**Background**

Analytical laboratories and electronics workshops keep hygroscopic reagents, weighed dishes and small assemblies dry between jobs. They need a desiccator cabinet: a closed box with shelves, a hinged front door and loose desiccant inside. It stands on a bench or in a laboratory refrigerator, freezer or warm cupboard. Users want to see the contents from all sides without opening it.

**Goals**

- Four removable shelves that fit at six or more levels.
- Dishes 250 mm square and 40 mm high on adjacent shelves, and one space for bottles 220 mm tall.
- 4 kg spread over each shelf, with no more than 2 mm of sag after months at room temperature.
- At least 1.2 litres of desiccant, changed from the front with all shelves in place.
- Below 20 % relative humidity inside for a week, in a room at 60 %.
- Door and fastenings worked with one hand, at no more than 20 N.

**Constraints**

- Closed, with everything that projects, it fits a refrigerator bay 360 mm wide, 400 mm deep and 520 mm high.
- It is loaded on a bench that has 300 mm free to the right of the cabinet and a wall or instrument 80 mm to the left.
- Empty mass at most 14 kg, for one person to carry.
- Used from -20 to 50 °C, at room pressure and without power.
- Washed with water and mild detergent.
- 1,000 cabinets a year, at a factory cost of at most €240 each.

**Design reasoning**

## What the brief comes down to

Three loads matter. A shelf carries 4 kg of ware and about 0.6 kg of its own, or 45 N. The door must squeeze a seal about 1.5 m long, evenly and by hand. Between -20 and 50 °C, plastic and metal parts change length by different amounts.

## A clear box at 1,000 a year

| Option | Against it | Verdict |
|---|---|---|
| Moulded clear shell | I allow €100,000 for the tool: €33 a cabinet over three years; draft spoils parallel shelf guides | out on cost |
| Glass, 6 mm, in a frame | 15 kg/m² against 11.3 for 9.5 mm acrylic; needs separate shelf rails | out on mass and parts |
| Acrylic wrap, bent over the top | two seams fewer, but grooves and front edges must stay true through the bend | out |
| Flat acrylic panels, cemented | more seams | chosen |

Flat panels can stand front edges down on a plate while the cement cures, which puts the whole sealing rim in one plane. The sheet is 9.5 mm. Sheet of 12.7 mm would add about 2.7 kg and leave nothing of the 14 kg limit.

The case is 304.8 mm wide and 457.2 mm high, with 285.8 mm clear width and depth. Floor and top stand between the sides, and the back covers all the rear edges. Twenty-two M2.5 screws cross the floor and back seams. Their heads sit on flat counterbores, because a countersunk head would wedge the acrylic apart.

## Shelves that do not tip

Loose pegs would let a half-drawn shelf tip. Grooves hold it from above as well. Each side has seven, 51 mm apart, which leaves 44.6 mm between adjacent shelves. With the shelves in the lowest four, 246.8 mm stays free above the top one.

A groove is 7.5 mm wide for a 6.35 mm shelf. Drawn by 140 mm, the shelf is still held over 142 mm, so its front edge drops only 140 × 1.15 / 142 = 1.1 mm, or 2.2 mm with the thinnest sheet, 5.3 mm. Side play is 1.3 mm between the groove floors, and at least 2.2 mm of shelf stays on each groove.

Sag, ignoring the lips and counting only the width between vents: 5 × 45 × 286³ / (384 × 3,000 × 5,004) = 0.9 mm. If creep halves the stiffness, it is 1.8 mm.

The desiccant tray slides on the floor under the lowest shelf. It holds 272 × 266 × 19 mm, or 1.37 litres. Twenty-five vents in each shelf let moisture down to it.

## An even squeeze from an uneven sheet

The gasket is soft closed-cell sponge, 6.35 mm thick, closed to 4.4 mm: 31 %. Cast sheet varies from about 8.15 to 10.85 mm, far too much for that gap. Hinge and keepers therefore sit on the door's outer face, and the door's border is routed to 8 mm from that same face. The sheet's thickness drops out.

The sponge presses with 0.014 N/mm² at 25 %. On 13,600 mm² of rim, groove mouths included, that is about 190 N, half of it on the free edge.

Screw holes are blind, or closed by cement or gasket. The shelf grooves run out at the rim but leave 5.5 mm of unbroken gasket contact outside them.

## Pulling the free edge shut

- A cam lock needs a spindle through the door, and a seal for it.
- A magnetic strip has no travel to draw the door in.
- Over-centre draw latches stay wholly outside and pull. Three of them, 152.4 mm apart, spread the 95 N.

A crank of 10 mm draws the door in by 8.2 mm; the sponge needs 2 mm of that. Shut, the loop pulls 3.4 mm past the rivet, so the gasket holds the lever down without a spring. For the user who leaves one latch to hold the door alone, I take 95 N plus half for a firm batch of sponge: 145 N.

At that load the keeper bends over the door's edge, 3.5 mm from the loop: 145 × 3.5 / 4.5 = 113 N/mm², against a yield of about 205. Sheet of 1 mm would reach 254, so the keeper is 1.5 mm. Passing centre, the latch draws the door 0.9 mm further in. That higher pull has yet to be worked out from the sponge's load curve; the keeper yields at 205 × 4.5 / 3.5 = 264 N.

## Hinge on the right, and freezer shrinkage

The free bench is on the right, so the hinge goes there. Two butt hinges would leave a long stretch of seal unsupported. A piano hinge of 444.5 mm backs nearly all of it.

From 20 to -20 °C the acrylic shrinks by 40 × 53×10⁻⁶ × 212.5 = 0.45 mm more than the steel at the end screws. The two middle holes in each leaf are round and fix the height. The other sixteen are slots with 0.75 mm each way.

The air inside shrinks too. Sealed at 23 °C and cooled to -20 °C, it would load the door with about 1.8 kN (14.7 kPa on 0.125 m²). An 8 mm breather hole through the left wall, always open, lets it follow the temperature. It sits near the top front corner, above a 220 mm bottle inside; outside, the latches stand 12 mm out and keep a wall off it.

The air cools fastest when room air is shut into a freezer-cold case. At 5 W/m²K over 1.3 m² of wall and shelf, its time constant is about 6.5 s, so it first draws in 35.8 × 43 / 296 / 6.5 = 0.8 litres a second. Through 8 mm that takes about 420 Pa, or 53 N on the door; a 6 mm hole would take three times as much. By diffusion the hole lets in about 0.6 g of water a week, against about 1 kg of desiccant.

At 140° the shelves just clear the gasket; at 150° they clear easily, and the door with its keepers then reaches 275 mm beyond the case.

## Materials and processes

| Pieces | Material | Process | What it asks of the shape |
|---|---|---|---|
| Sides, top, floor, back | acrylic 9.5 | routed, annealed at 80 °C before cementing | square edges, flat screw seats |
| Door | acrylic 9.5 | routed | border gauged from the outer face |
| Shelves, tray base | acrylic 6.35 | routed | plain outlines |
| Lips, tray walls, pull | acrylic 3 | routed | square edges for cement |
| Handle | acrylic | milled from 1 in sheet | rounded inside corners |
| Gasket | neoprene foam | die-cut, adhesive-backed | one closed frame |
| Keeper, latch base, lever | stainless steel 304 | laser-cut and bent | bend radius of at least one thickness |
| Latch loop | stainless steel 304 wire, 2.8 | bent, closed into the lever | open ends |

Bought: piano hinge, pierced to order; screws; semi-tubular rivets; self-adhesive feet.

## Order of assembly

1. Cement floor, sides and top with the front edges down; add the back. Drive the screws when cured, then stick on the feet.
2. Cement the tray and the shelf lips; slide tray and shelves in.
3. Fit handle, keepers and gasket to the door, then the hinge.
4. Hold the door at the gasket gap and screw the hinge to the right wall.
5. Rivet each latch on the bench; screw it to the left wall with its lever open.

## Check against the brief

What must change below is not yet in the model that follows; the door catch, the door stay, the squeeze along top and bottom, the shelves' sag, the keepers' peak load, the cost and the tests named below hold up its release.

| Target | Verdict |
|---|---|
| Four shelves, six levels | met: seven levels |
| Dishes 250 square, 40 high; bottles 220 | met: 276 between lips, 44.6 and 246.8 high; under another shelf, a 40 mm dish is loaded with its shelf taken out, as the lip leaves 34.6 |
| 4 kg, 2 mm sag | not shown: 1.8 mm at 6.35 mm is close to the limit and rests on a guess of creep; the thinnest sheet, 5.3 mm, would give 1.8 × (6.35 / 5.3)³ = 3.1 mm without the lips. Cemented along the span, they raise its second moment of area from 2,909 to 6,759 mm⁴: 3.1 × 2,909 / 6,759 = 1.3 mm, and more midway between them. The sag there has to be worked out with a measured creep modulus; thin sheet to be tested |
| 1.2 litres of desiccant, shelves in place | met: 1.37 litres |
| Below 20 % humidity for a week | to be tested, with the breather open |
| One hand, 20 N | one hand missed: the other holds the door to while the first loop is hooked. A catch outside the gasket must hold it there instead, its force to be worked out from the gasket's push; force to be tested, estimate 9 N to press a lever, 13 N with firm sponge |
| Bay 360 × 400 × 520 | met: 322 × 346 × 467 over latches, hinge, handle and feet |
| 300 mm free on the right, 80 mm on the left | right missed until a stay stops the door at 150°, where it reaches 275 mm; left met: the levers swing out 37 mm |
| 14 kg | met: about 11 kg of acrylic, under 12 kg in all; about 13 kg with every sheet at its thickest |
| -20 to 50 °C | hinge and breather allow for it; seal to be tested |
| Water and detergent | met: acrylic, 304 steel and closed-cell neoprene withstand both; alcohol and solvents craze acrylic |
| €240 | not costed; routed stock sheet, no moulds and a bought hinge serve it, but parts and labour must be priced before release |

Weak spots, both still open:

- The door bows, so the squeeze midway along top and bottom is only about 16 % by estimate. A thin, firm gasket on a thin, crept door would barely touch there. The squeeze for that pairing has to be worked out; if it does not seal, the door must be thicker. At 12.7 mm it would add about 0.5 kg, which the mass limit allows.
- The door has no stay. Past about 160° it reaches more than 300 mm and can strike a neighbour; with free room it swings until the handle meets the right wall. A stay must stop it at 150°; its pull on the acrylic has to be worked out.

design.py (build123d, millimetres) builds the pieces and their assembly, and ends with product, the parts list, where each made piece names the folder of its shop programs. Its other words: bodies: what moves as one, the first standing still; joins: how the copies of a body hold; joints: a tree, each at 0 in the pose drawn; after: joints that move first; holds_by: the pair that keeps a setting, or hand, or load; stops: copies that meet at the end of a range; order: each copy with the way it comes from, and how far; show: about six seconds of the product at work; comes_out: pulls right out; slack: loose by nature, but captive; carries: the load of its use; yearly: how many are made in a year; spec: the ratings, loads, sizes and flows of such a product.

FILE: design.py
"""Acrylic desiccator cabinet: cemented case, gasketed door on a piano hinge, three draw latches, four shelves, a tray."""
from math import atan2, cos, degrees, hypot, radians, sin, tan

from build123d import *


# Case: x from its middle, y back from the sealing face, z up from its underside
HEIGHT, WIDTH, WALL = 457.2, 304.8, 9.5
INSIDE = WIDTH - 2 * WALL  # clear width and depth
CORNER_R = 10  # the sides are grooved flat and rounded above, and the top is cemented between them instead of bent
GROOVE_W, GROOVE_DEPTH, GROOVE_R = 7.5, 3.5, 0.5  # takes 1/4 in cast sheet at its thickest, 7.4
LEAD_IN, LEAD_L = 1, 4  # on each flank of a groove's mouth
GROOVE_FIRST, GROOVE_PITCH, GROOVES = 41.5, 51, 7
GROOVE_ZS = [GROOVE_FIRST + GROOVE_PITCH * i for i in range(GROOVES)]  # their lower faces
FOOT_D, FOOT_H, FOOT_X, FOOT_Y = 22, 10, 131, 13
BREATHER_D, BREATHER_Y, BREATHER_Z = 8, 30, 435  # always open: above the bottles inside, and the latches keep a wall off it outside

# Shelves and tray
SHELF_W, SHELF_D, SHELF_T, SHELF_R, SHELVES = 291.5, 282, 6.35, 1.5, 4
VENT_D, VENT_PITCH, VENTS = 9.5, 51.5, 5
STRIP_T, LIP_L, LIP_H = 3, 267, 10
TRAY_W, TRAY_D, TRAY_WALL_H = 282, 272, 19  # 1 in high with its base, whose edges guide it between the sides
PULL_OUT, PULL_Z = 12, (GROOVE_FIRST - WALL) / 2  # midway between floor and lowest shelf, with a finger's room on each side

# Door
DOOR_W = WIDTH - 1
GASKET_W, GASKET_T, GASKET_R = 12.7, 6.35, 1  # soft 1/4 in sponge, to follow the door where it bows
SEAT_T = 8  # the border is routed to this from the outer face, so that sheet of 8.15 to 10.85 gives the same squeeze
SEAL_GAP = 4.4  # with the hinge's play taken up, squeezed by 26 to 30 % at the sides and 16 % midway along top and bottom
DOOR_Y = -SEAL_GAP - SEAT_T  # outer face
HANDLE_W, HANDLE_H, HANDLE_OUT, HANDLE_R, HANDLE_X = 25.4, 76.2, 38, 1.5, -114
STEM_W, STEM_L, STEM_R = 16, 22, 4
HANDLE_SCREWS = (-24, 24)

# Piano hinge
SHEET_T = 1  # leaves, latch bases and levers
KNUCKLE, KNUCKLES, KNUCKLE_PLAY, CURL = 12.7, 35, 0.5, 300
HINGE_L, HINGE_FOOT = KNUCKLE * KNUCKLES, 1
HINGE_Z = HINGE_FOOT + HINGE_L / 2
PIN_D, PIN_PLAY, PIN_HEAD_D, PIN_HEAD_H = 3, 0.2, 4.2, 0.7
BORE_R = (PIN_D + PIN_PLAY) / 2
PIN_X, PIN_Y = WIDTH / 2 + SHEET_T + BORE_R, DOOR_Y - SHEET_T - BORE_R
DOOR_LEAF, WALL_LEAF = (1, KNUCKLE - KNUCKLE_PLAY), (0, KNUCKLE)  # first knuckle, and the length of each
LEAF_W, LEAF_ROOT, LEAF_SCREW = 31, 3, 27  # from the pin to the edge, the notches and the screws
LEAF_PITCH, LEAF_HOLES, LEAF_R = 25, 18, 1
LEAF_SLOT = 4  # in a freezer the acrylic shrinks 0.5 more than the steel at the end screws
LEAF_DATUM = 2.7  # the two middle holes are round and fix the door's height
LEAF_SCREWS = [LEAF_PITCH * (i - (LEAF_HOLES - 1) / 2) for i in range(LEAF_HOLES)]

# Draw latch: x back along the wall from the rivet, z out from the wall
LATCH_PITCH = 152.4
LATCH_ZS = [HEIGHT / 2 + LATCH_PITCH * i for i in (1, 0, -1)]
FORM_R, END_R = SHEET_T, 3  # inside the flanges; inside the lever's nose and tip
RIVET_D, RIVET_HOLE, RIVET_PLAY, RIVET_Y, RIVET_H = 2, 2.1, 0.2, 5, 7
EARS_W, EAR_R, PLATE_W, PLATE_FROM, PLATE_TO, PLATE_R = 13.6, 3.5, 17, 5, 25, 2  # the base
BASE_SCREWS, TOE = (7, 14, 21), 5
LEVER_W, LEVER_L, WEB_H = 16, 22, 4.5
LEVER_TILT, LEVER_OPEN, CRANK = 18, 120, 10  # shut, it leans toward the wall, and the loop pulls 3.4 past centre: 4 N or more to lift
NOSE_W, NOSE_L = EARS_W - 2 * (SHEET_T + FORM_R), 3
TIP_W, TIP_L, TIP_ANGLE, TIP_R = LEVER_W - 2 * (SHEET_T + FORM_R), 5, 60, 3.5
WIRE_D, LOOP_HOLE = 2.8, 3.3
LOOP_R, LOOP_REAR, LOOP_FRONT, LOOP_GAP = 3, 23, 19, 10  # on the wire's centre line
KEEPER_T, KEEPER_H, KEEPER_R, KEEPER_X, KEEPER_PITCH = 1.5, 27, 1, -146.4, 10.5
KEEPER_NECK, KEEPER_BULGE = 5, 6  # from the screws to the tongue's root and to the round edge
HOOK_W, HOOK_R, HOOK_L, HOOK_OUT = 12, KEEPER_T, 2, 3
HOOK_ANGLE = 55  # holds the working loop, which leans 29 at most, and lets a finger push the open one off
HOOK_REACH = KEEPER_X + WIDTH / 2 + HOOK_OUT  # from the screws to the loop's crossbar
PIVOT_Y, PIVOT_OUT = RIVET_Y + CRANK * cos(radians(LEVER_TILT)), RIVET_H - CRANK * sin(radians(LEVER_TILT))
BAR_Y = DOOR_Y - KEEPER_T - WIRE_D / 2
LOOP_L = hypot(PIVOT_Y - BAR_Y, PIVOT_OUT - HOOK_OUT)
LOOP_TILT = degrees(atan2(PIVOT_OUT - HOOK_OUT, PIVOT_Y - BAR_Y))

# Screws: M2.5, and M3 in latches and keepers. The annealed panels are cemented in a fixture, and screwed at 0.05 N m once the cement has cured
M25, M25_CORE, M25_CLEAR = 2.5, 2.05, 2.9
SINK_D, SINK_DEPTH = 5.5, 2.6  # DIN 974-1: a flat seat for the flush heads, which cannot wedge the acrylic
M3, M3_CORE, M3_CLEAR = 3, 2.5, 3.4
FACE_HOLE, EDGE_HOLE = (5.75, 6.5), (9.5, 11)  # depths of thread and drill, blind so that no air leaks, flat-bottomed in faces
FLOOR_PITCH, BACK_PITCH = 104, 101.6
FLOOR_SCREW_YS = [INSIDE / 2 + FLOOR_PITCH * i for i in (-1, 0, 1)]
BACK_SIDE_SCREWS = {s: [(s * (WIDTH - WALL) / 2, HEIGHT / 2 + BACK_PITCH * i) for i in range(-2, 3)] for s in (-1, 1)}
BACK_TOP_SCREWS = [(BACK_PITCH * i, HEIGHT - WALL / 2) for i in (-1, 0, 1)]
BACK_FLOOR_SCREWS = [(BACK_PITCH * i, WALL / 2) for i in (-1, 0, 1)]
BACK_SCREWS = BACK_SIDE_SCREWS[-1] + BACK_SIDE_SCREWS[1] + BACK_TOP_SCREWS + BACK_FLOOR_SCREWS

# Mouths of the holes, z out of the face; -1 is the left side, 1 the right
SIDE_FLOOR_HOLES = {s: [Plane((s * WIDTH / 2, y, WALL / 2), z_dir=(s, 0, 0)) for y in FLOOR_SCREW_YS] for s in (-1, 1)}
SIDE_BACK_HOLES = {s: [Plane((x, INSIDE, z), z_dir=(0, 1, 0)) for x, z in BACK_SIDE_SCREWS[s]] for s in (-1, 1)}
HINGE_HOLES = [Plane((WIDTH / 2, PIN_Y + LEAF_SCREW, HINGE_Z + z), z_dir=(1, 0, 0)) for z in LEAF_SCREWS]
LATCH_HOLES = [Plane((-WIDTH / 2, RIVET_Y + y, z), z_dir=(-1, 0, 0)) for z in LATCH_ZS for y in BASE_SCREWS]
BREATHER_HOLES = [Plane((-WIDTH / 2, BREATHER_Y, BREATHER_Z), z_dir=(-1, 0, 0))]
TOP_HOLES = [Plane((x, INSIDE, z), z_dir=(0, 1, 0)) for x, z in BACK_FLOOR_SCREWS]
FLOOR_HOLES = [p.offset(-WALL) for s in (-1, 1) for p in SIDE_FLOOR_HOLES[s]] + TOP_HOLES
HANDLE_HOLES = [Plane((0, y, 0), z_dir=(0, 0, -1)) for y in HANDLE_SCREWS]
DOOR_HINGE_HOLES = [(PIN_X - LEAF_SCREW, HINGE_Z + z) for z in LEAF_SCREWS]
DOOR_KEEPER_HOLES = [(KEEPER_X, z + s * KEEPER_PITCH / 2) for z in LATCH_ZS for s in (-1, 1)]
DOOR_HANDLE_HOLES = [(HANDLE_X, HEIGHT / 2 + z) for z in HANDLE_SCREWS]

ON_BASE, HANGING = (Align.CENTER, Align.CENTER, Align.MIN), (Align.CENTER, Align.CENTER, Align.MAX)


def arch(width, height, radius):
    """An outline that is square below and rounded above."""
    with BuildSketch() as outline:
        Rectangle(width, height, align=(Align.CENTER, Align.MIN))
        fillet(outline.vertices().group_by(Axis.Y)[-1], radius)
    return outline.sketch


def channel(width, height, thickness, radius):
    """Section of a sheet bent into an inverted U."""
    return arch(width, height, radius + thickness) - arch(width - 2 * thickness, height - thickness, radius)


def bent_end(start, heading, radius, angle, length, thickness):
    """Section of a bend and the flat after it; start lies on the inner face, a positive angle turns left."""
    with BuildSketch() as section:
        with BuildLine():
            outward = Vector(heading).rotate(Axis.Z, -90 if angle > 0 else 90) * thickness / 2
            arc = JernArc(Vector(start) + outward, heading, radius + thickness / 2, angle)
            Line(arc @ 1, arc @ 1 + (arc % 1) * length)
        trace(line_width=thickness)
    return section.sketch


def tapped_hole(thread, drill, d=M25, core=M25_CORE):
    CounterBoreHole(core / 2, d / 2, thread, drill)


def sunk_hole():
    CounterBoreHole(M25_CLEAR / 2, SINK_D / 2, SINK_DEPTH, WALL)


def groove_plan():
    """A shelf groove along x, with its flared mouth at 0; it runs out past both ends of the side."""
    flank = [(-LEAD_L, GROOVE_W / 2 + 2 * LEAD_IN), (LEAD_L, GROOVE_W / 2), (INSIDE + LEAD_L, GROOVE_W / 2)]
    return [(x, -y) for x, y in flank] + flank[::-1]


def side(s, mouths, d, core):
    """A side wall, with blind threads in its outer face at mouths."""
    with BuildPart() as groove:
        with BuildSketch(Plane.YZ):
            Polygon(*groove_plan(), align=None)
        extrude(amount=GROOVE_DEPTH, both=True)
        fillet(groove.edges().filter_by(Axis.X, reverse=True), GROOVE_R)
    with BuildPart() as wall:
        with BuildSketch(Plane.XZ):
            add(arch(WIDTH, HEIGHT, CORNER_R))
            with Locations((s * (WIDTH - WALL) / 2, HEIGHT / 2)):
                Rectangle(WALL, HEIGHT, mode=Mode.INTERSECT)
        extrude(amount=-INSIDE)
        with Locations([(s * INSIDE / 2, 0, z + GROOVE_W / 2) for z in GROOVE_ZS]):
            add(groove.part, mode=Mode.SUBTRACT)
        with Locations(SIDE_FLOOR_HOLES[s]):
            sunk_hole()
        with Locations(SIDE_BACK_HOLES[s]):
            tapped_hole(*EDGE_HOLE)
        with Locations(mouths):
            tapped_hole(*FACE_HOLE, d, core)
    return wall.part


def make_left_side():
    with BuildPart() as wall:
        add(side(-1, LATCH_HOLES, M3, M3_CORE))
        with Locations(BREATHER_HOLES):
            Hole(BREATHER_D / 2)
    return wall.part


def make_right_side():
    return side(1, HINGE_HOLES, M25, M25_CORE)


def make_back():
    with BuildPart() as back:
        extrude(arch(WIDTH, HEIGHT, CORNER_R), WALL)
        with Locations([(x, y, WALL) for x, y in BACK_SCREWS]):
            sunk_hole()
    return back.part


def deck(mouths):
    """A square panel between the sides, with threads in its edges."""
    with BuildPart() as panel:
        Box(INSIDE, INSIDE, WALL, align=(Align.CENTER, Align.MIN, Align.MIN))
        with Locations(mouths):
            tapped_hole(*EDGE_HOLE)
    return panel.part


def make_floor():
    return deck(FLOOR_HOLES)


def make_top():
    return deck(TOP_HOLES)


def door_border():
    with BuildSketch() as border:
        add(arch(DOOR_W, HEIGHT, CORNER_R))
        with Locations((0, HEIGHT / 2)):
            RectangleRounded(DOOR_W - 2 * GASKET_W, HEIGHT - 2 * GASKET_W, GASKET_R, mode=Mode.SUBTRACT)
    return border.sketch


def make_door():
    """The gasket's seat is a rebate; its shoulder locates the gasket and backs it where the hinge side wipes."""
    with BuildPart() as door:
        extrude(arch(DOOR_W, HEIGHT, CORNER_R), WALL)
        extrude(door_border(), WALL - SEAT_T, mode=Mode.SUBTRACT)
        with Locations([(x, y, WALL) for x, y in DOOR_HINGE_HOLES]):
            tapped_hole(*FACE_HOLE)
        with Locations(DOOR_KEEPER_HOLES):  # tapped through, closed by the gasket
            Hole(M3 / 2)
        with Locations(DOOR_HANDLE_HOLES):  # closed by the handle's cement
            Hole(M25_CLEAR / 2)
    return door.part


def make_gasket():
    with BuildPart() as gasket:
        extrude(door_border(), GASKET_T)
    return gasket.part


def make_handle():
    """A T in section: the fingers hook behind its head."""
    with BuildPart() as handle:
        with BuildSketch(Plane.XZ) as section:
            Rectangle(STEM_W, STEM_L, align=(Align.CENTER, Align.MIN))
            with Locations((0, STEM_L)):
                add(arch(HANDLE_W, HANDLE_OUT - STEM_L, HANDLE_R))
            fillet(section.vertices().group_by(Axis.Y)[1].sort_by(Axis.X)[1:3], STEM_R)
        extrude(amount=HANDLE_H / 2, both=True)
        with Locations(HANDLE_HOLES):
            tapped_hole(*EDGE_HOLE)
    return handle.part


def make_shelf():
    with BuildPart() as shelf:
        with BuildSketch():
            RectangleRounded(SHELF_W, SHELF_D, SHELF_R)
            with GridLocations(VENT_PITCH, VENT_PITCH, VENTS, VENTS):
                Circle(VENT_D / 2, mode=Mode.SUBTRACT)
        extrude(amount=SHELF_T)
    return shelf.part


def make_shelf_lip():
    with BuildPart() as lip:
        Box(LIP_L, STRIP_T, LIP_H, align=ON_BASE)
    return lip.part


def make_tray_base():
    with BuildPart() as base:
        Box(TRAY_W, TRAY_D, SHELF_T, align=ON_BASE)
    return base.part


def make_tray_wall():
    """Four alike: front and rear wall stand between the other two."""
    with BuildPart() as wall:
        Box(TRAY_D, STRIP_T, TRAY_WALL_H, align=ON_BASE)
    return wall.part


def make_tray_pull():
    with BuildPart() as pull:
        with BuildSketch():
            add(arch(LIP_L, PULL_OUT, STRIP_T))
        extrude(amount=STRIP_T / 2, both=True)
    return pull.part


def knuckle_places(first):
    return [KNUCKLE * (i - (KNUCKLES - 1) / 2) for i in range(first, KNUCKLES, 2)]


def leaf_plate():
    with BuildSketch() as plate:
        with Locations((-LEAF_W, 0)):
            Rectangle(LEAF_W - LEAF_ROOT, HINGE_L, align=(Align.MIN, Align.CENTER))
        fillet(plate.vertices().group_by(Axis.X)[0], LEAF_R)
        with Locations([(-LEAF_SCREW, y) for y in LEAF_SCREWS if abs(y) > LEAF_PITCH]):
            SlotOverall(LEAF_SLOT, M25_CLEAR, rotation=90, mode=Mode.SUBTRACT)
        with Locations([(-LEAF_SCREW, y) for y in LEAF_SCREWS if abs(y) < LEAF_PITCH]):
            Circle(LEAF_DATUM / 2, mode=Mode.SUBTRACT)
    return plate.sketch


def leaf(first, knuckle):
    """The pin lies on z, the leaf runs to -x, and its seat faces +y."""
    with BuildPart() as part:
        extrude(Plane.XZ.offset(-BORE_R) * leaf_plate(), -SHEET_T)
        with BuildSketch(*[Plane.XY.offset(z) for z in knuckle_places(first)]):
            with Locations((0, BORE_R)):
                Rectangle(LEAF_ROOT, SHEET_T, align=(Align.MAX, Align.MIN))
            with BuildLine():
                CenterArc((0, 0), BORE_R + SHEET_T / 2, 90, -CURL)
            trace(line_width=SHEET_T)
        extrude(amount=knuckle / 2, both=True)
    return part.part


def make_door_leaf():
    return leaf(*DOOR_LEAF)


def make_wall_leaf():
    """With the pin, which is staked at both ends."""
    with BuildPart() as part:
        add(leaf(*WALL_LEAF))
        Cylinder(PIN_D / 2, HINGE_L)
        with Locations([(0, 0, s * (HINGE_L + PIN_HEAD_H) / 2) for s in (-1, 1)]):
            Cylinder(PIN_HEAD_D / 2, PIN_HEAD_H)
    return part.part


def base_plate():
    with BuildSketch() as plate:
        with Locations(((PLATE_FROM + PLATE_TO) / 2, 0)):
            RectangleRounded(PLATE_TO - PLATE_FROM, PLATE_W, PLATE_R)
        with Locations((-TOE, 0)):
            Rectangle(TOE + PLATE_FROM, NOSE_W, align=(Align.MIN, Align.CENTER))
        with Locations([(x - (M3_CLEAR - M3) / 2, 0) for x in BASE_SCREWS]):  # the pulled base bears on its screws
            Circle(M3_CLEAR / 2, mode=Mode.SUBTRACT)
    return plate.sketch


def base_side():
    """An ear, seen along the rivet. The open lever lands on the shoulder of its toe."""
    shoulder = RIVET_H + TOE / tan(radians(LEVER_OPEN - LEVER_TILT))
    with BuildSketch() as side:
        Polygon((-TOE, 0), (EAR_R, 0), (EAR_R, RIVET_H), (0, RIVET_H), (-TOE, shoulder), align=None)
        with Locations((0, RIVET_H)):
            Circle(EAR_R)
        with Locations((RIVET_PLAY / 2, RIVET_H)):  # the pulled rivet bears on the front of its hole
            Circle((RIVET_D + RIVET_PLAY) / 2, mode=Mode.SUBTRACT)
    return side.sketch


def make_latch_base():
    with BuildPart() as base:
        with BuildSketch(Plane.YZ), Locations(Location((0, RIVET_H + EAR_R), 180)):
            add(channel(EARS_W, RIVET_H + EAR_R, SHEET_T, FORM_R))
        extrude(amount=TOE, both=True)
        extrude(Plane.XZ * base_side(), EARS_W, both=True, mode=Mode.INTERSECT)
        extrude(base_plate(), SHEET_T)
    return base.part


def lever_side():
    """A flange, seen along the rivet. Its slanted edge lands on the base and is the stop past centre."""
    def seat(x):
        return x, x * tan(radians(LEVER_TILT)) - (RIVET_H - SHEET_T) / cos(radians(LEVER_TILT))

    with BuildSketch() as side:
        Polygon((0, WEB_H + SHEET_T), (0, -EAR_R), seat(PLATE_FROM), seat(LEVER_L), (LEVER_L, WEB_H + SHEET_T), align=None)
        fillet(side.vertices().group_by(Axis.X)[-1].sort_by(Axis.Y)[0], PLATE_R)
        Circle(EAR_R)
        Circle(RIVET_HOLE / 2, mode=Mode.SUBTRACT)
        with Locations((CRANK + (LOOP_HOLE - WIRE_D) / 2, 0)):  # the pulled loop bears on the front of its eye
            Circle(LOOP_HOLE / 2, mode=Mode.SUBTRACT)
    return side.sketch


def make_latch_lever():
    """The rivet lies on y. The nose covers it; the flared tip takes the finger."""
    with BuildPart() as lever:
        with BuildSketch(Plane.YZ), Locations((0, -RIVET_H)):
            add(channel(LEVER_W, RIVET_H + WEB_H + SHEET_T, SHEET_T, FORM_R))
        extrude(amount=LEVER_L, both=True)
        extrude(Plane.XZ * lever_side(), LEVER_W, both=True, mode=Mode.INTERSECT)
        extrude(Plane.XZ * bent_end((0, WEB_H), (-1, 0), END_R, 90, NOSE_L, SHEET_T), NOSE_W / 2, both=True)
        extrude(Plane.XZ * bent_end((LEVER_L, WEB_H + SHEET_T), (1, 0), END_R, TIP_ANGLE, TIP_L, SHEET_T), TIP_W / 2, both=True)
        fillet(lever.edges().filter_by(lambda e: abs(e.length - SHEET_T) < 0.01).group_by(Axis.X)[-1], TIP_R)
    return lever.part


def loop_corners():
    half = [(0, LOOP_GAP / 2), (0, LOOP_REAR / 2), (-LOOP_L, LOOP_FRONT / 2)]
    return half + [(x, -y) for x, y in reversed(half)]


def wire_form(corners):
    with BuildPart() as wire:
        with BuildLine() as path:
            FilletPolyline(*corners, radius=LOOP_R)
        with BuildSketch(path.line ^ 0):
            Circle(WIRE_D / 2)
        sweep()
    return wire.part


def make_latch_loop():
    """Its ends lie on y, closed into the lever's flanges."""
    return wire_form(loop_corners())


def keeper_plate(reach):
    """The plate, and its tongue out to x = -reach."""
    tips = [(0, KEEPER_H / 2), (0, -KEEPER_H / 2)]
    tongue = [(-KEEPER_NECK, HOOK_W / 2), (-reach, HOOK_W / 2), (-reach, -HOOK_W / 2), (-KEEPER_NECK, -HOOK_W / 2)]
    with BuildSketch() as plate:
        with BuildLine():
            Polyline(tips[0], *tongue, tips[1])
            ThreePointArc(tips[1], (KEEPER_BULGE, 0), tips[0])
        make_face()
        fillet(plate.vertices().filter_by(lambda v: v.X > -reach + 1), KEEPER_R)
        with GridLocations(0, KEEPER_PITCH, 1, 2):
            Circle(M3_CLEAR / 2, mode=Mode.SUBTRACT)
    return plate.sketch


def make_keeper():
    with BuildPart() as keeper:
        extrude(keeper_plate(HOOK_REACH), KEEPER_T, dir=(0, 0, 1))
        extrude(Plane.XZ * bent_end((-HOOK_REACH, KEEPER_T), (-1, 0), HOOK_R, -HOOK_ANGLE, HOOK_L, KEEPER_T), HOOK_W / 2, both=True)
    return keeper.part


def make_pan_screw(d, length, head_d, head_h):
    """ISO 7045."""
    with BuildPart() as screw:
        Cylinder(head_d / 2, head_h, align=ON_BASE)
        fillet(screw.edges().sort_by(Axis.Z)[-1], 0.6 * head_h)
        Cylinder(d / 2, length, align=HANGING)
        with BuildSketch(Plane.XY.offset(head_h)):
            Rectangle(d, d / 4)
            Rectangle(d / 4, d)
        extrude(amount=-head_h / 2, mode=Mode.SUBTRACT)
    return screw.part


def make_joint_screw():
    """ISO 4762 M2.5 x 14."""
    with BuildPart() as screw:
        Cylinder(4.5 / 2, M25, align=ON_BASE)
        Cylinder(M25 / 2, 14, align=HANGING)
        with BuildSketch(Plane.XY.offset(M25)):
            RegularPolygon(1, 6, major_radius=False)
        extrude(amount=-1.1, mode=Mode.SUBTRACT)
    return screw.part


def make_rivet():
    """As set: 18 long before its hollow tail is spun over, so that the lever stays free."""
    with BuildPart() as rivet:
        Cylinder(1.75, 1.2, align=ON_BASE)
        fillet(rivet.edges().sort_by(Axis.Z)[-1], 1.1)
        mirror(about=Plane.XY.offset(-LEVER_W / 2))
        Cylinder(RIVET_D / 2, LEVER_W, align=HANGING)
    return rivet.part


def make_foot():
    with BuildPart() as foot:
        Cone(0.42 * FOOT_D, FOOT_D / 2, FOOT_H, align=HANGING)
    return foot.part


if __name__ == "__main__":
    shelf, lip, tray_wall, foot = make_shelf(), make_shelf_lip(), make_tray_wall(), make_foot()
    base, lever, loop, keeper, rivet = make_latch_base(), make_latch_lever(), make_latch_loop(), make_keeper(), make_rivet()
    joint_screw, small_screw, keeper_screw = make_joint_screw(), make_pan_screw(M25, 6, 5, 2.1), make_pan_screw(M3, 8, 5.6, 2.4)
    handle_screw, latch_screw = make_pan_screw(M25, 16, 5, 2.1), make_pan_screw(M3, 6, 5.6, 2.4)

    case = Pos(0, 0, FOOT_H)
    back = case * Plane((0, INSIDE, 0), x_dir=(-1, 0, 0), z_dir=(0, 1, 0)).location
    door = case * Plane.XZ.offset(-DOOR_Y - WALL).location
    hinge = case * Pos(PIN_X, PIN_Y, HINGE_Z)
    tray = case * Pos(0, INSIDE - TRAY_D / 2, WALL)
    tray_walls = [tray * Rot(0, 0, 90 * i) * Pos(0, (STRIP_T - across) / 2, SHELF_T) for i, across in enumerate((TRAY_D, TRAY_D + 2 * STRIP_T) * 2)]
    shelves = [case * Pos(0, INSIDE - SHELF_D / 2, z) for z in GROOVE_ZS[:SHELVES]]
    latches = [case * Plane((-WIDTH / 2, RIVET_Y, z), x_dir=(0, 1, 0), z_dir=(-1, 0, 0)).location for z in LATCH_ZS]
    levers = [at * Pos(0, 0, RIVET_H) * Rot(0, LEVER_TILT, 0) for at in latches]

    assembly = Compound(children=[
        case * make_floor(),  # Floor-1
        case * make_left_side(),  # Left side-1
        case * make_right_side(),  # Right side-1
        case * Pos(0, 0, HEIGHT - WALL) * make_top(),  # Top-1
        back * make_back(),  # Back-1
        *[case * p.offset(-SINK_DEPTH).location * joint_screw for s in (-1, 1) for p in SIDE_FLOOR_HOLES[s]],  # Floor screw
        *[back * Pos(x, y, WALL - SINK_DEPTH) * joint_screw for x, y in BACK_SCREWS],  # Back screw
        *[case * Pos(s * FOOT_X, y, 0) * foot for s in (-1, 1) for y in (FOOT_Y, INSIDE - FOOT_Y)],  # Foot
        tray * make_tray_base(),  # Tray base-1
        *[at * tray_wall for at in tray_walls],  # Tray wall
        tray * Pos(0, -TRAY_D / 2, PULL_Z) * Rot(0, 0, 180) * make_tray_pull(),  # Tray pull-1
        *[at * shelf for at in shelves],  # Shelf
        *[at * Pos(0, s * (SHELF_D - STRIP_T) / 2, SHELF_T) * lip for at in shelves for s in (-1, 1)],  # Shelf lip
        door * make_door(),  # Door-1
        door * Pos(0, 0, WALL - SEAT_T - GASKET_T) * make_gasket(),  # Gasket-1
        door * Pos(HANDLE_X, HEIGHT / 2, WALL) * make_handle(),  # Handle-1
        *[door * Pos(x, y, 0) * Rot(180, 0, 0) * handle_screw for x, y in DOOR_HANDLE_HOLES],  # Handle screw
        hinge * make_door_leaf(),  # Door leaf-1
        hinge * Rot(0, 0, -90) * Rot(180, 0, 0) * make_wall_leaf(),  # Wall leaf-1
        *[door * Pos(x, y, WALL + SHEET_T) * small_screw for x, y in DOOR_HINGE_HOLES],  # Door leaf screw
        *[case * p.offset(SHEET_T).location * small_screw for p in HINGE_HOLES],  # Wall leaf screw
        *[door * Pos(KEEPER_X, z, WALL) * keeper for z in LATCH_ZS],  # Keeper
        *[door * Pos(x, y, WALL + KEEPER_T) * keeper_screw for x, y in DOOR_KEEPER_HOLES],  # Keeper screw
        *[at * base for at in latches],  # Latch base
        *[case * p.offset(SHEET_T).location * latch_screw for p in LATCH_HOLES],  # Latch screw
        *[at * lever for at in levers],  # Latch lever
        *[at * Pos(0, LEVER_W / 2, 0) * Rot(-90, 0, 0) * rivet for at in levers],  # Latch rivet
        *[at * Pos(CRANK, 0, 0) * Rot(0, -LEVER_TILT - LOOP_TILT, 0) * loop for at in levers],  # Latch loop
    ])


STEEL = "stainless steel 304"
LEFT, RIGHT, FRONT, REAR, DOWN, UP = [-1, 0, 0], [1, 0, 0], [0, -1, 0], [0, 1, 0], [0, 0, -1], [0, 0, 1]
LATCHES = {i: FOOT_H + z for i, z in enumerate(LATCH_ZS, 1)}
LEVELS = range(1, SHELVES + 1)
LOOP_HOOKED, LOOP_CLEAR = 94, 150  # with the lever open: in line with its hook, and swung aside
PAST_CENTRE = 65, 43.5  # angles of lever and loop at which the toggle lets the door back out
DOOR_GIVE = -0.16  # the gasket gives 0.9 more as the levers pass centre
DOOR_HELD, DOOR_AJAR = 1, 1.5  # where the open loops pass their hooks; sprung against them with 3 N
DOOR_WIDE, DOOR_STOP = 140, 262.75  # clear of the shelves; handle on the wall
HALF_DRAWN, DRAWN = 140, 290
SHELF_LOAD, DESICCANT, LATCH_PULL = 45, 10, 145  # newtons; the pull covers one latch alone on a firm batch of sponge

# Where the hand takes hold
TIP_AT = [-WIDTH / 2 - RIVET_H - END_R, RIVET_Y + LEVER_L + TIP_L + END_R, LATCHES[2]]
BAR_AT = [-WIDTH / 2 - HOOK_OUT, BAR_Y, LATCHES[2]]
HANDLE_AT = [HANDLE_X, DOOR_Y - (STEM_L + HANDLE_OUT) / 2, FOOT_H + HEIGHT / 2]
LIP_AT = [0, INSIDE - SHELF_D, FOOT_H + GROOVE_ZS[SHELVES - 1] + SHELF_T + LIP_H / 2]
PULL_AT = [0, INSIDE - TRAY_D - PULL_OUT / 2, FOOT_H + WALL + PULL_Z]
DOOR_RUB = [["Gasket-1", "Right side-1"], ["Door leaf-1", "Wall leaf-1"]]
SHELF_RUB = [["Shelf-4", "Left side-1"], ["Shelf-4", "Right side-1"]]
TOGGLE = [["Latch loop-2", "Keeper-2"], "back pressure of the gasket"]


def copies(name, count, first=1):
    return [f"{name}-{i}" for i in range(first, first + count)]


def made(names, material, finish, **more):
    return {name: {"folder": name.lower().replace(" ", "_"), "material": material, "finish": finish, **more} for name in names}


def bought(names, standard):
    return {name: {"bought": standard, "material": STEEL, "finish": "stainless steel"} for name in names}


def put(names, way, travel, **more):
    return {"put": names, "from": way, "travel": travel, **more}


def latches_at(lever, loop):
    return {**{f"lever {i}": lever for i in LATCHES}, **{f"loop {i}": loop for i in LATCHES}}


def act(name, joint, grip, at, by, curve, hold="Left side-1"):
    return {"act": name, "joint": joint, "from": curve[0][0], "to": curve[-1][0], "grip": grip, "at": at,
            "hold": hold, "by": by, "curve": curve, "source": "worked"}


UNLATCHED = latches_at(LEVER_OPEN, LOOP_CLEAR)

product = {
    "name": "Acrylic desiccator cabinet",
    "yearly": 1000,
    "pieces": {
        **made(["Left side", "Right side", "Top", "Floor", "Back", "Door", "Handle", "Shelf", "Shelf lip", "Tray base", "Tray wall", "Tray pull"],
               "acrylic", "clear"),
        **made(["Keeper", "Latch base", "Latch lever"], STEEL, "stainless steel"),
        **made(["Latch loop"], STEEL, "stainless steel", set=True),
        **made(["Gasket"], "foam", "black rubber"),  # adhesive-backed closed-cell neoprene with a smooth skin that slides on the rim, 14 kPa at 25 %
        **bought(["Door leaf", "Wall leaf"], f"piano hinge {2 * LEAF_W} x {SHEET_T} x {HINGE_L:g}, pin {PIN_D}, pierced to order"),
        **bought(["Floor screw", "Back screw"], "ISO4762 M2.5x14"),
        **bought(["Handle screw"], "ISO7045 M2.5x16"),
        **bought(["Door leaf screw", "Wall leaf screw"], "ISO7045 M2.5x6"),
        **bought(["Latch screw"], "ISO7045 M3x6"),
        **bought(["Keeper screw"], "ISO7045 M3x8"),
        **bought(["Latch rivet"], f"RIVET {RIVET_D}x{LEVER_W}"),  # named by its grip; semi-tubular
        "Foot": {"bought": f"FOOT {FOOT_D}x{FOOT_H}", "finish": "#ddd8c8 rubber"},
    },
    "bodies": {
        "case": ["Floor-1"],
        "door": ["Door-1", "Gasket-1", "Handle-1", "Door leaf-1", *copies("Handle screw", 2), *copies("Door leaf screw", LEAF_HOLES),
                 *copies("Keeper", 3), *copies("Keeper screw", 6)],
        **{f"lever {i}": [f"Latch lever-{i}", f"Latch rivet-{i}"] for i in LATCHES},
        **{f"loop {i}": [f"Latch loop-{i}"] for i in LATCHES},
        **{f"shelf {i}": [f"Shelf-{i}", *copies("Shelf lip", 2, 2 * i - 1)] for i in LEVELS},
        "tray": ["Tray base-1", "Tray pull-1", *copies("Tray wall", 4)],
    },
    "joins": [  # acrylic is solvent-cemented; gasket and feet are self-adhesive
        *[[a, b, "glue"] for a in ("Floor-1", "Top-1") for b in ("Left side-1", "Right side-1")],
        *[["Back-1", name, "glue"] for name in ("Floor-1", "Top-1", "Left side-1", "Right side-1")],
        ["Handle-1", "Door-1", "glue"], ["Gasket-1", "Door-1", "glue"], ["Tray pull-1", "Tray wall-1", "glue"],
        *[[name, "Floor-1", "glue"] for name in copies("Foot", 4)],
        *[[name, f"Shelf-{i}", "glue"] for i in LEVELS for name in copies("Shelf lip", 2, 2 * i - 1)],
        *[[name, "Tray base-1", "glue"] for name in copies("Tray wall", 4)],
        *[[f"Tray wall-{i}", f"Tray wall-{i % 4 + 1}", "glue"] for i in range(1, 5)],
    ],
    "joints": [  # a lever is lifted first, its loop turning in the eyes as it slackens; then the loop is swung off the hook
        *[{"name": f"lever {i}", "type": "hinge", "on": "case", "moves": f"lever {i}", "at": [-WIDTH / 2 - RIVET_H, RIVET_Y, z], "axis": UP,
           "range": [0, LEVER_OPEN], "holds_by": [f"Latch loop-{i}", f"Keeper-{i}"]} for i, z in LATCHES.items()],
        *[{"name": f"loop {i}", "type": "hinge", "on": f"lever {i}", "moves": f"loop {i}", "at": [-WIDTH / 2 - PIVOT_OUT, PIVOT_Y, z], "axis": DOWN,
           "slack": True, "after": {f"lever {i}": LEVER_OPEN}} for i, z in LATCHES.items()],
        {"name": "door", "type": "hinge", "on": "case", "moves": "door", "at": [PIN_X, PIN_Y, FOOT_H + HINGE_Z], "axis": UP,
         "range": [DOOR_GIVE, DOOR_STOP], "after": UNLATCHED, "holds_by": "hand"},
        *[{"name": f"shelf {i}", "type": "slide", "on": "case", "moves": f"shelf {i}", "at": [0, INSIDE / 2, FOOT_H + GROOVE_ZS[i - 1]], "axis": FRONT,
           "range": [0, DRAWN], "comes_out": True, "after": {**UNLATCHED, "door": DOOR_WIDE}} for i in LEVELS],
        {"name": "tray", "type": "slide", "on": "case", "moves": "tray", "at": [0, INSIDE / 2, FOOT_H + WALL], "axis": FRONT,
         "range": [0, DRAWN], "comes_out": True, "after": {**UNLATCHED, "door": DOOR_WIDE}},
    ],
    "stops": [
        *[{"joint": f"lever {i}", "at": at, "between": [f"Latch lever-{i}", f"Latch base-{i}"]} for i in LATCHES for at in (0, LEVER_OPEN)],
        {"joint": "door", "at": DOOR_GIVE, "between": ["Gasket-1", "Left side-1"]},  # the sponge is a soft stop
        {"joint": "door", "at": DOOR_STOP, "between": ["Handle-1", "Right side-1"]},
        *[{"joint": f"shelf {i}", "at": 0, "between": [f"Shelf-{i}", "Back-1"]} for i in LEVELS],
        {"joint": "tray", "at": 0, "between": ["Tray base-1", "Back-1"]},
    ],
    "order": [
        {"put": ["Floor-1"]}, put(["Left side-1"], LEFT, 20), put(["Right side-1"], RIGHT, 20), put(["Top-1"], UP, 20), put(["Back-1"], REAR, 20),
        put(copies("Floor screw", 3), LEFT, 20), put(copies("Floor screw", 3, 4), RIGHT, 20), put(copies("Back screw", len(BACK_SCREWS)), REAR, 20),
        put(copies("Foot", 4), DOWN, 10),
        {"group": "tray", "steps": [{"put": ["Tray base-1"]}, *[put([name], UP, 30) for name in copies("Tray wall", 4)], put(["Tray pull-1"], FRONT, 20)]},
        put(["@tray"], FRONT, DRAWN),
        *[step for i in LEVELS for step in (
            {"group": f"shelf {i}", "steps": [{"put": [f"Shelf-{i}"]}, put(copies("Shelf lip", 2, 2 * i - 1), UP, 20)]},
            put([f"@shelf {i}"], FRONT, DRAWN))],
        {"group": "door", "steps": [
            {"put": ["Door-1"]}, put(["Handle-1"], FRONT, 20), put(copies("Handle screw", 2), REAR, 20),
            put(copies("Keeper", 3), FRONT, 20), put(copies("Keeper screw", 6), FRONT, 20), put(["Gasket-1"], REAR, 20),
            put(["Door leaf-1", "Wall leaf-1"], FRONT, 40), put(copies("Door leaf screw", LEAF_HOLES), FRONT, 20)]},
        put(["@door"], FRONT, 40), put(copies("Wall leaf screw", LEAF_HOLES), RIGHT, 20),
        *[step for i in LATCHES for step in (
            {"group": f"latch {i}", "steps": [
                {"put": [f"Latch lever-{i}"]}, {"put": [f"Latch loop-{i}"], "path": [[0, 0, (LEVER_W - LOOP_GAP + 0.5) / 2], [-20, 0, 0]]},
                put([f"Latch base-{i}"], RIGHT, 20), put([f"Latch rivet-{i}"], UP, 25)]},
            {"put": [f"@latch {i}"], "path": [[0, -3, 0], [-30, 0, 0]]})],
        put(copies("Latch screw", len(LATCH_HOLES)), LEFT, 20),  # with the levers open
    ],
    "show": [
        {"move": {"door": DOOR_GIVE}, "seconds": 0.1},
        {"move": latches_at(*PAST_CENTRE), "seconds": 0.4},
        {"move": {**latches_at(LEVER_OPEN, LOOP_HOOKED), "door": DOOR_HELD}, "seconds": 0.3},
        {"move": UNLATCHED, "seconds": 0.4},
        {"move": {"door": DOOR_WIDE}, "seconds": 1.2},
        {"move": {"shelf 4": HALF_DRAWN, "tray": HALF_DRAWN}, "seconds": 0.8},
        {"move": {"shelf 4": 0, "tray": 0}, "seconds": 0.8},
        {"move": {"door": DOOR_HELD}, "seconds": 1.2},
        {"move": latches_at(LEVER_OPEN, LOOP_HOOKED), "seconds": 0.4},
        {"move": {**latches_at(*PAST_CENTRE), "door": DOOR_GIVE}, "seconds": 0.3},
        {"move": latches_at(0, 0), "seconds": 0.4},
        {"move": {"door": 0}, "seconds": 0.1},
    ],
    "carries": [{"on": [f"Shelf-{i}"], "newtons": SHELF_LOAD} for i in LEVELS] + [{"on": ["Tray base-1"], "newtons": DESICCANT}],
    "spec": {
        "size": [None, None, HEIGHT + FOOT_H], "range_c": [-20, 50], "meets": ["water"],
        "grams": 12000,
        "mates": [],  # ware stands freely on plain shelves
        "wetted": [*copies("Shelf", SHELVES), "Tray base-1", *copies("Tray wall", 4)],
        "loads": [{"on": "Keeper-2", "newtons": LATCH_PULL, "way": REAR, "at": BAR_AT}],
        "acts": [
            act("lift the latch lever, three times", "lever 2", "Latch lever-2", TIP_AT, TOGGLE,
                [[0, 1.7], [12, 4], [31, 0.9], [52, -2.7], [64, 0.1], [LEVER_OPEN, 0.1]]),
            act("swing the loop clear", "loop 2", "Latch loop-2", BAR_AT, TOGGLE, [[LOOP_HOOKED, 3], [100, 0.1], [LOOP_CLEAR, 0.1]]),
            act("swing the door open", "door", "Handle-1", HANDLE_AT, DOOR_RUB, [[DOOR_AJAR, -0.5], [5, 1.6], [19, 0.3], [DOOR_WIDE, 0.3]]),
            act("draw a shelf", "shelf 4", "Shelf lip-7", LIP_AT, SHELF_RUB, [[0, 3], [5, 2.5], [HALF_DRAWN, 2.5]]),
            act("push the shelf home", "shelf 4", "Shelf lip-7", LIP_AT, SHELF_RUB, [[HALF_DRAWN, 3], [135, 2.5], [0, 2.5]]),
            act("draw the tray", "tray", "Tray pull-1", PULL_AT, [["Tray base-1", "Floor-1"]], [[0, 3], [5, 2.7], [HALF_DRAWN, 2.7]]),
            act("push the tray home", "tray", "Tray pull-1", PULL_AT, [["Tray base-1", "Floor-1"]], [[HALF_DRAWN, 3], [135, 2.7], [0, 2.7]]),
            act("push the door onto its gasket", "door", "Handle-1", HANDLE_AT, DOOR_RUB, [[DOOR_WIDE, 0.3], [19, 0.3], [4.5, 3.5], [DOOR_HELD, 8]]),
            act("hook the loop", "loop 2", "Latch loop-2", BAR_AT, [["Latch loop-2", "Latch lever-2"]], [[LOOP_CLEAR, 0.1], [LOOP_HOOKED, 0.1]], "Handle-1"),
            act("press the latch lever home, three times", "lever 2", "Latch lever-2", TIP_AT, TOGGLE,
                [[LEVER_OPEN, 0.9], [80, 3], [58, 9], [31, 1.8], [0, -6]]),
        ],
    },
}
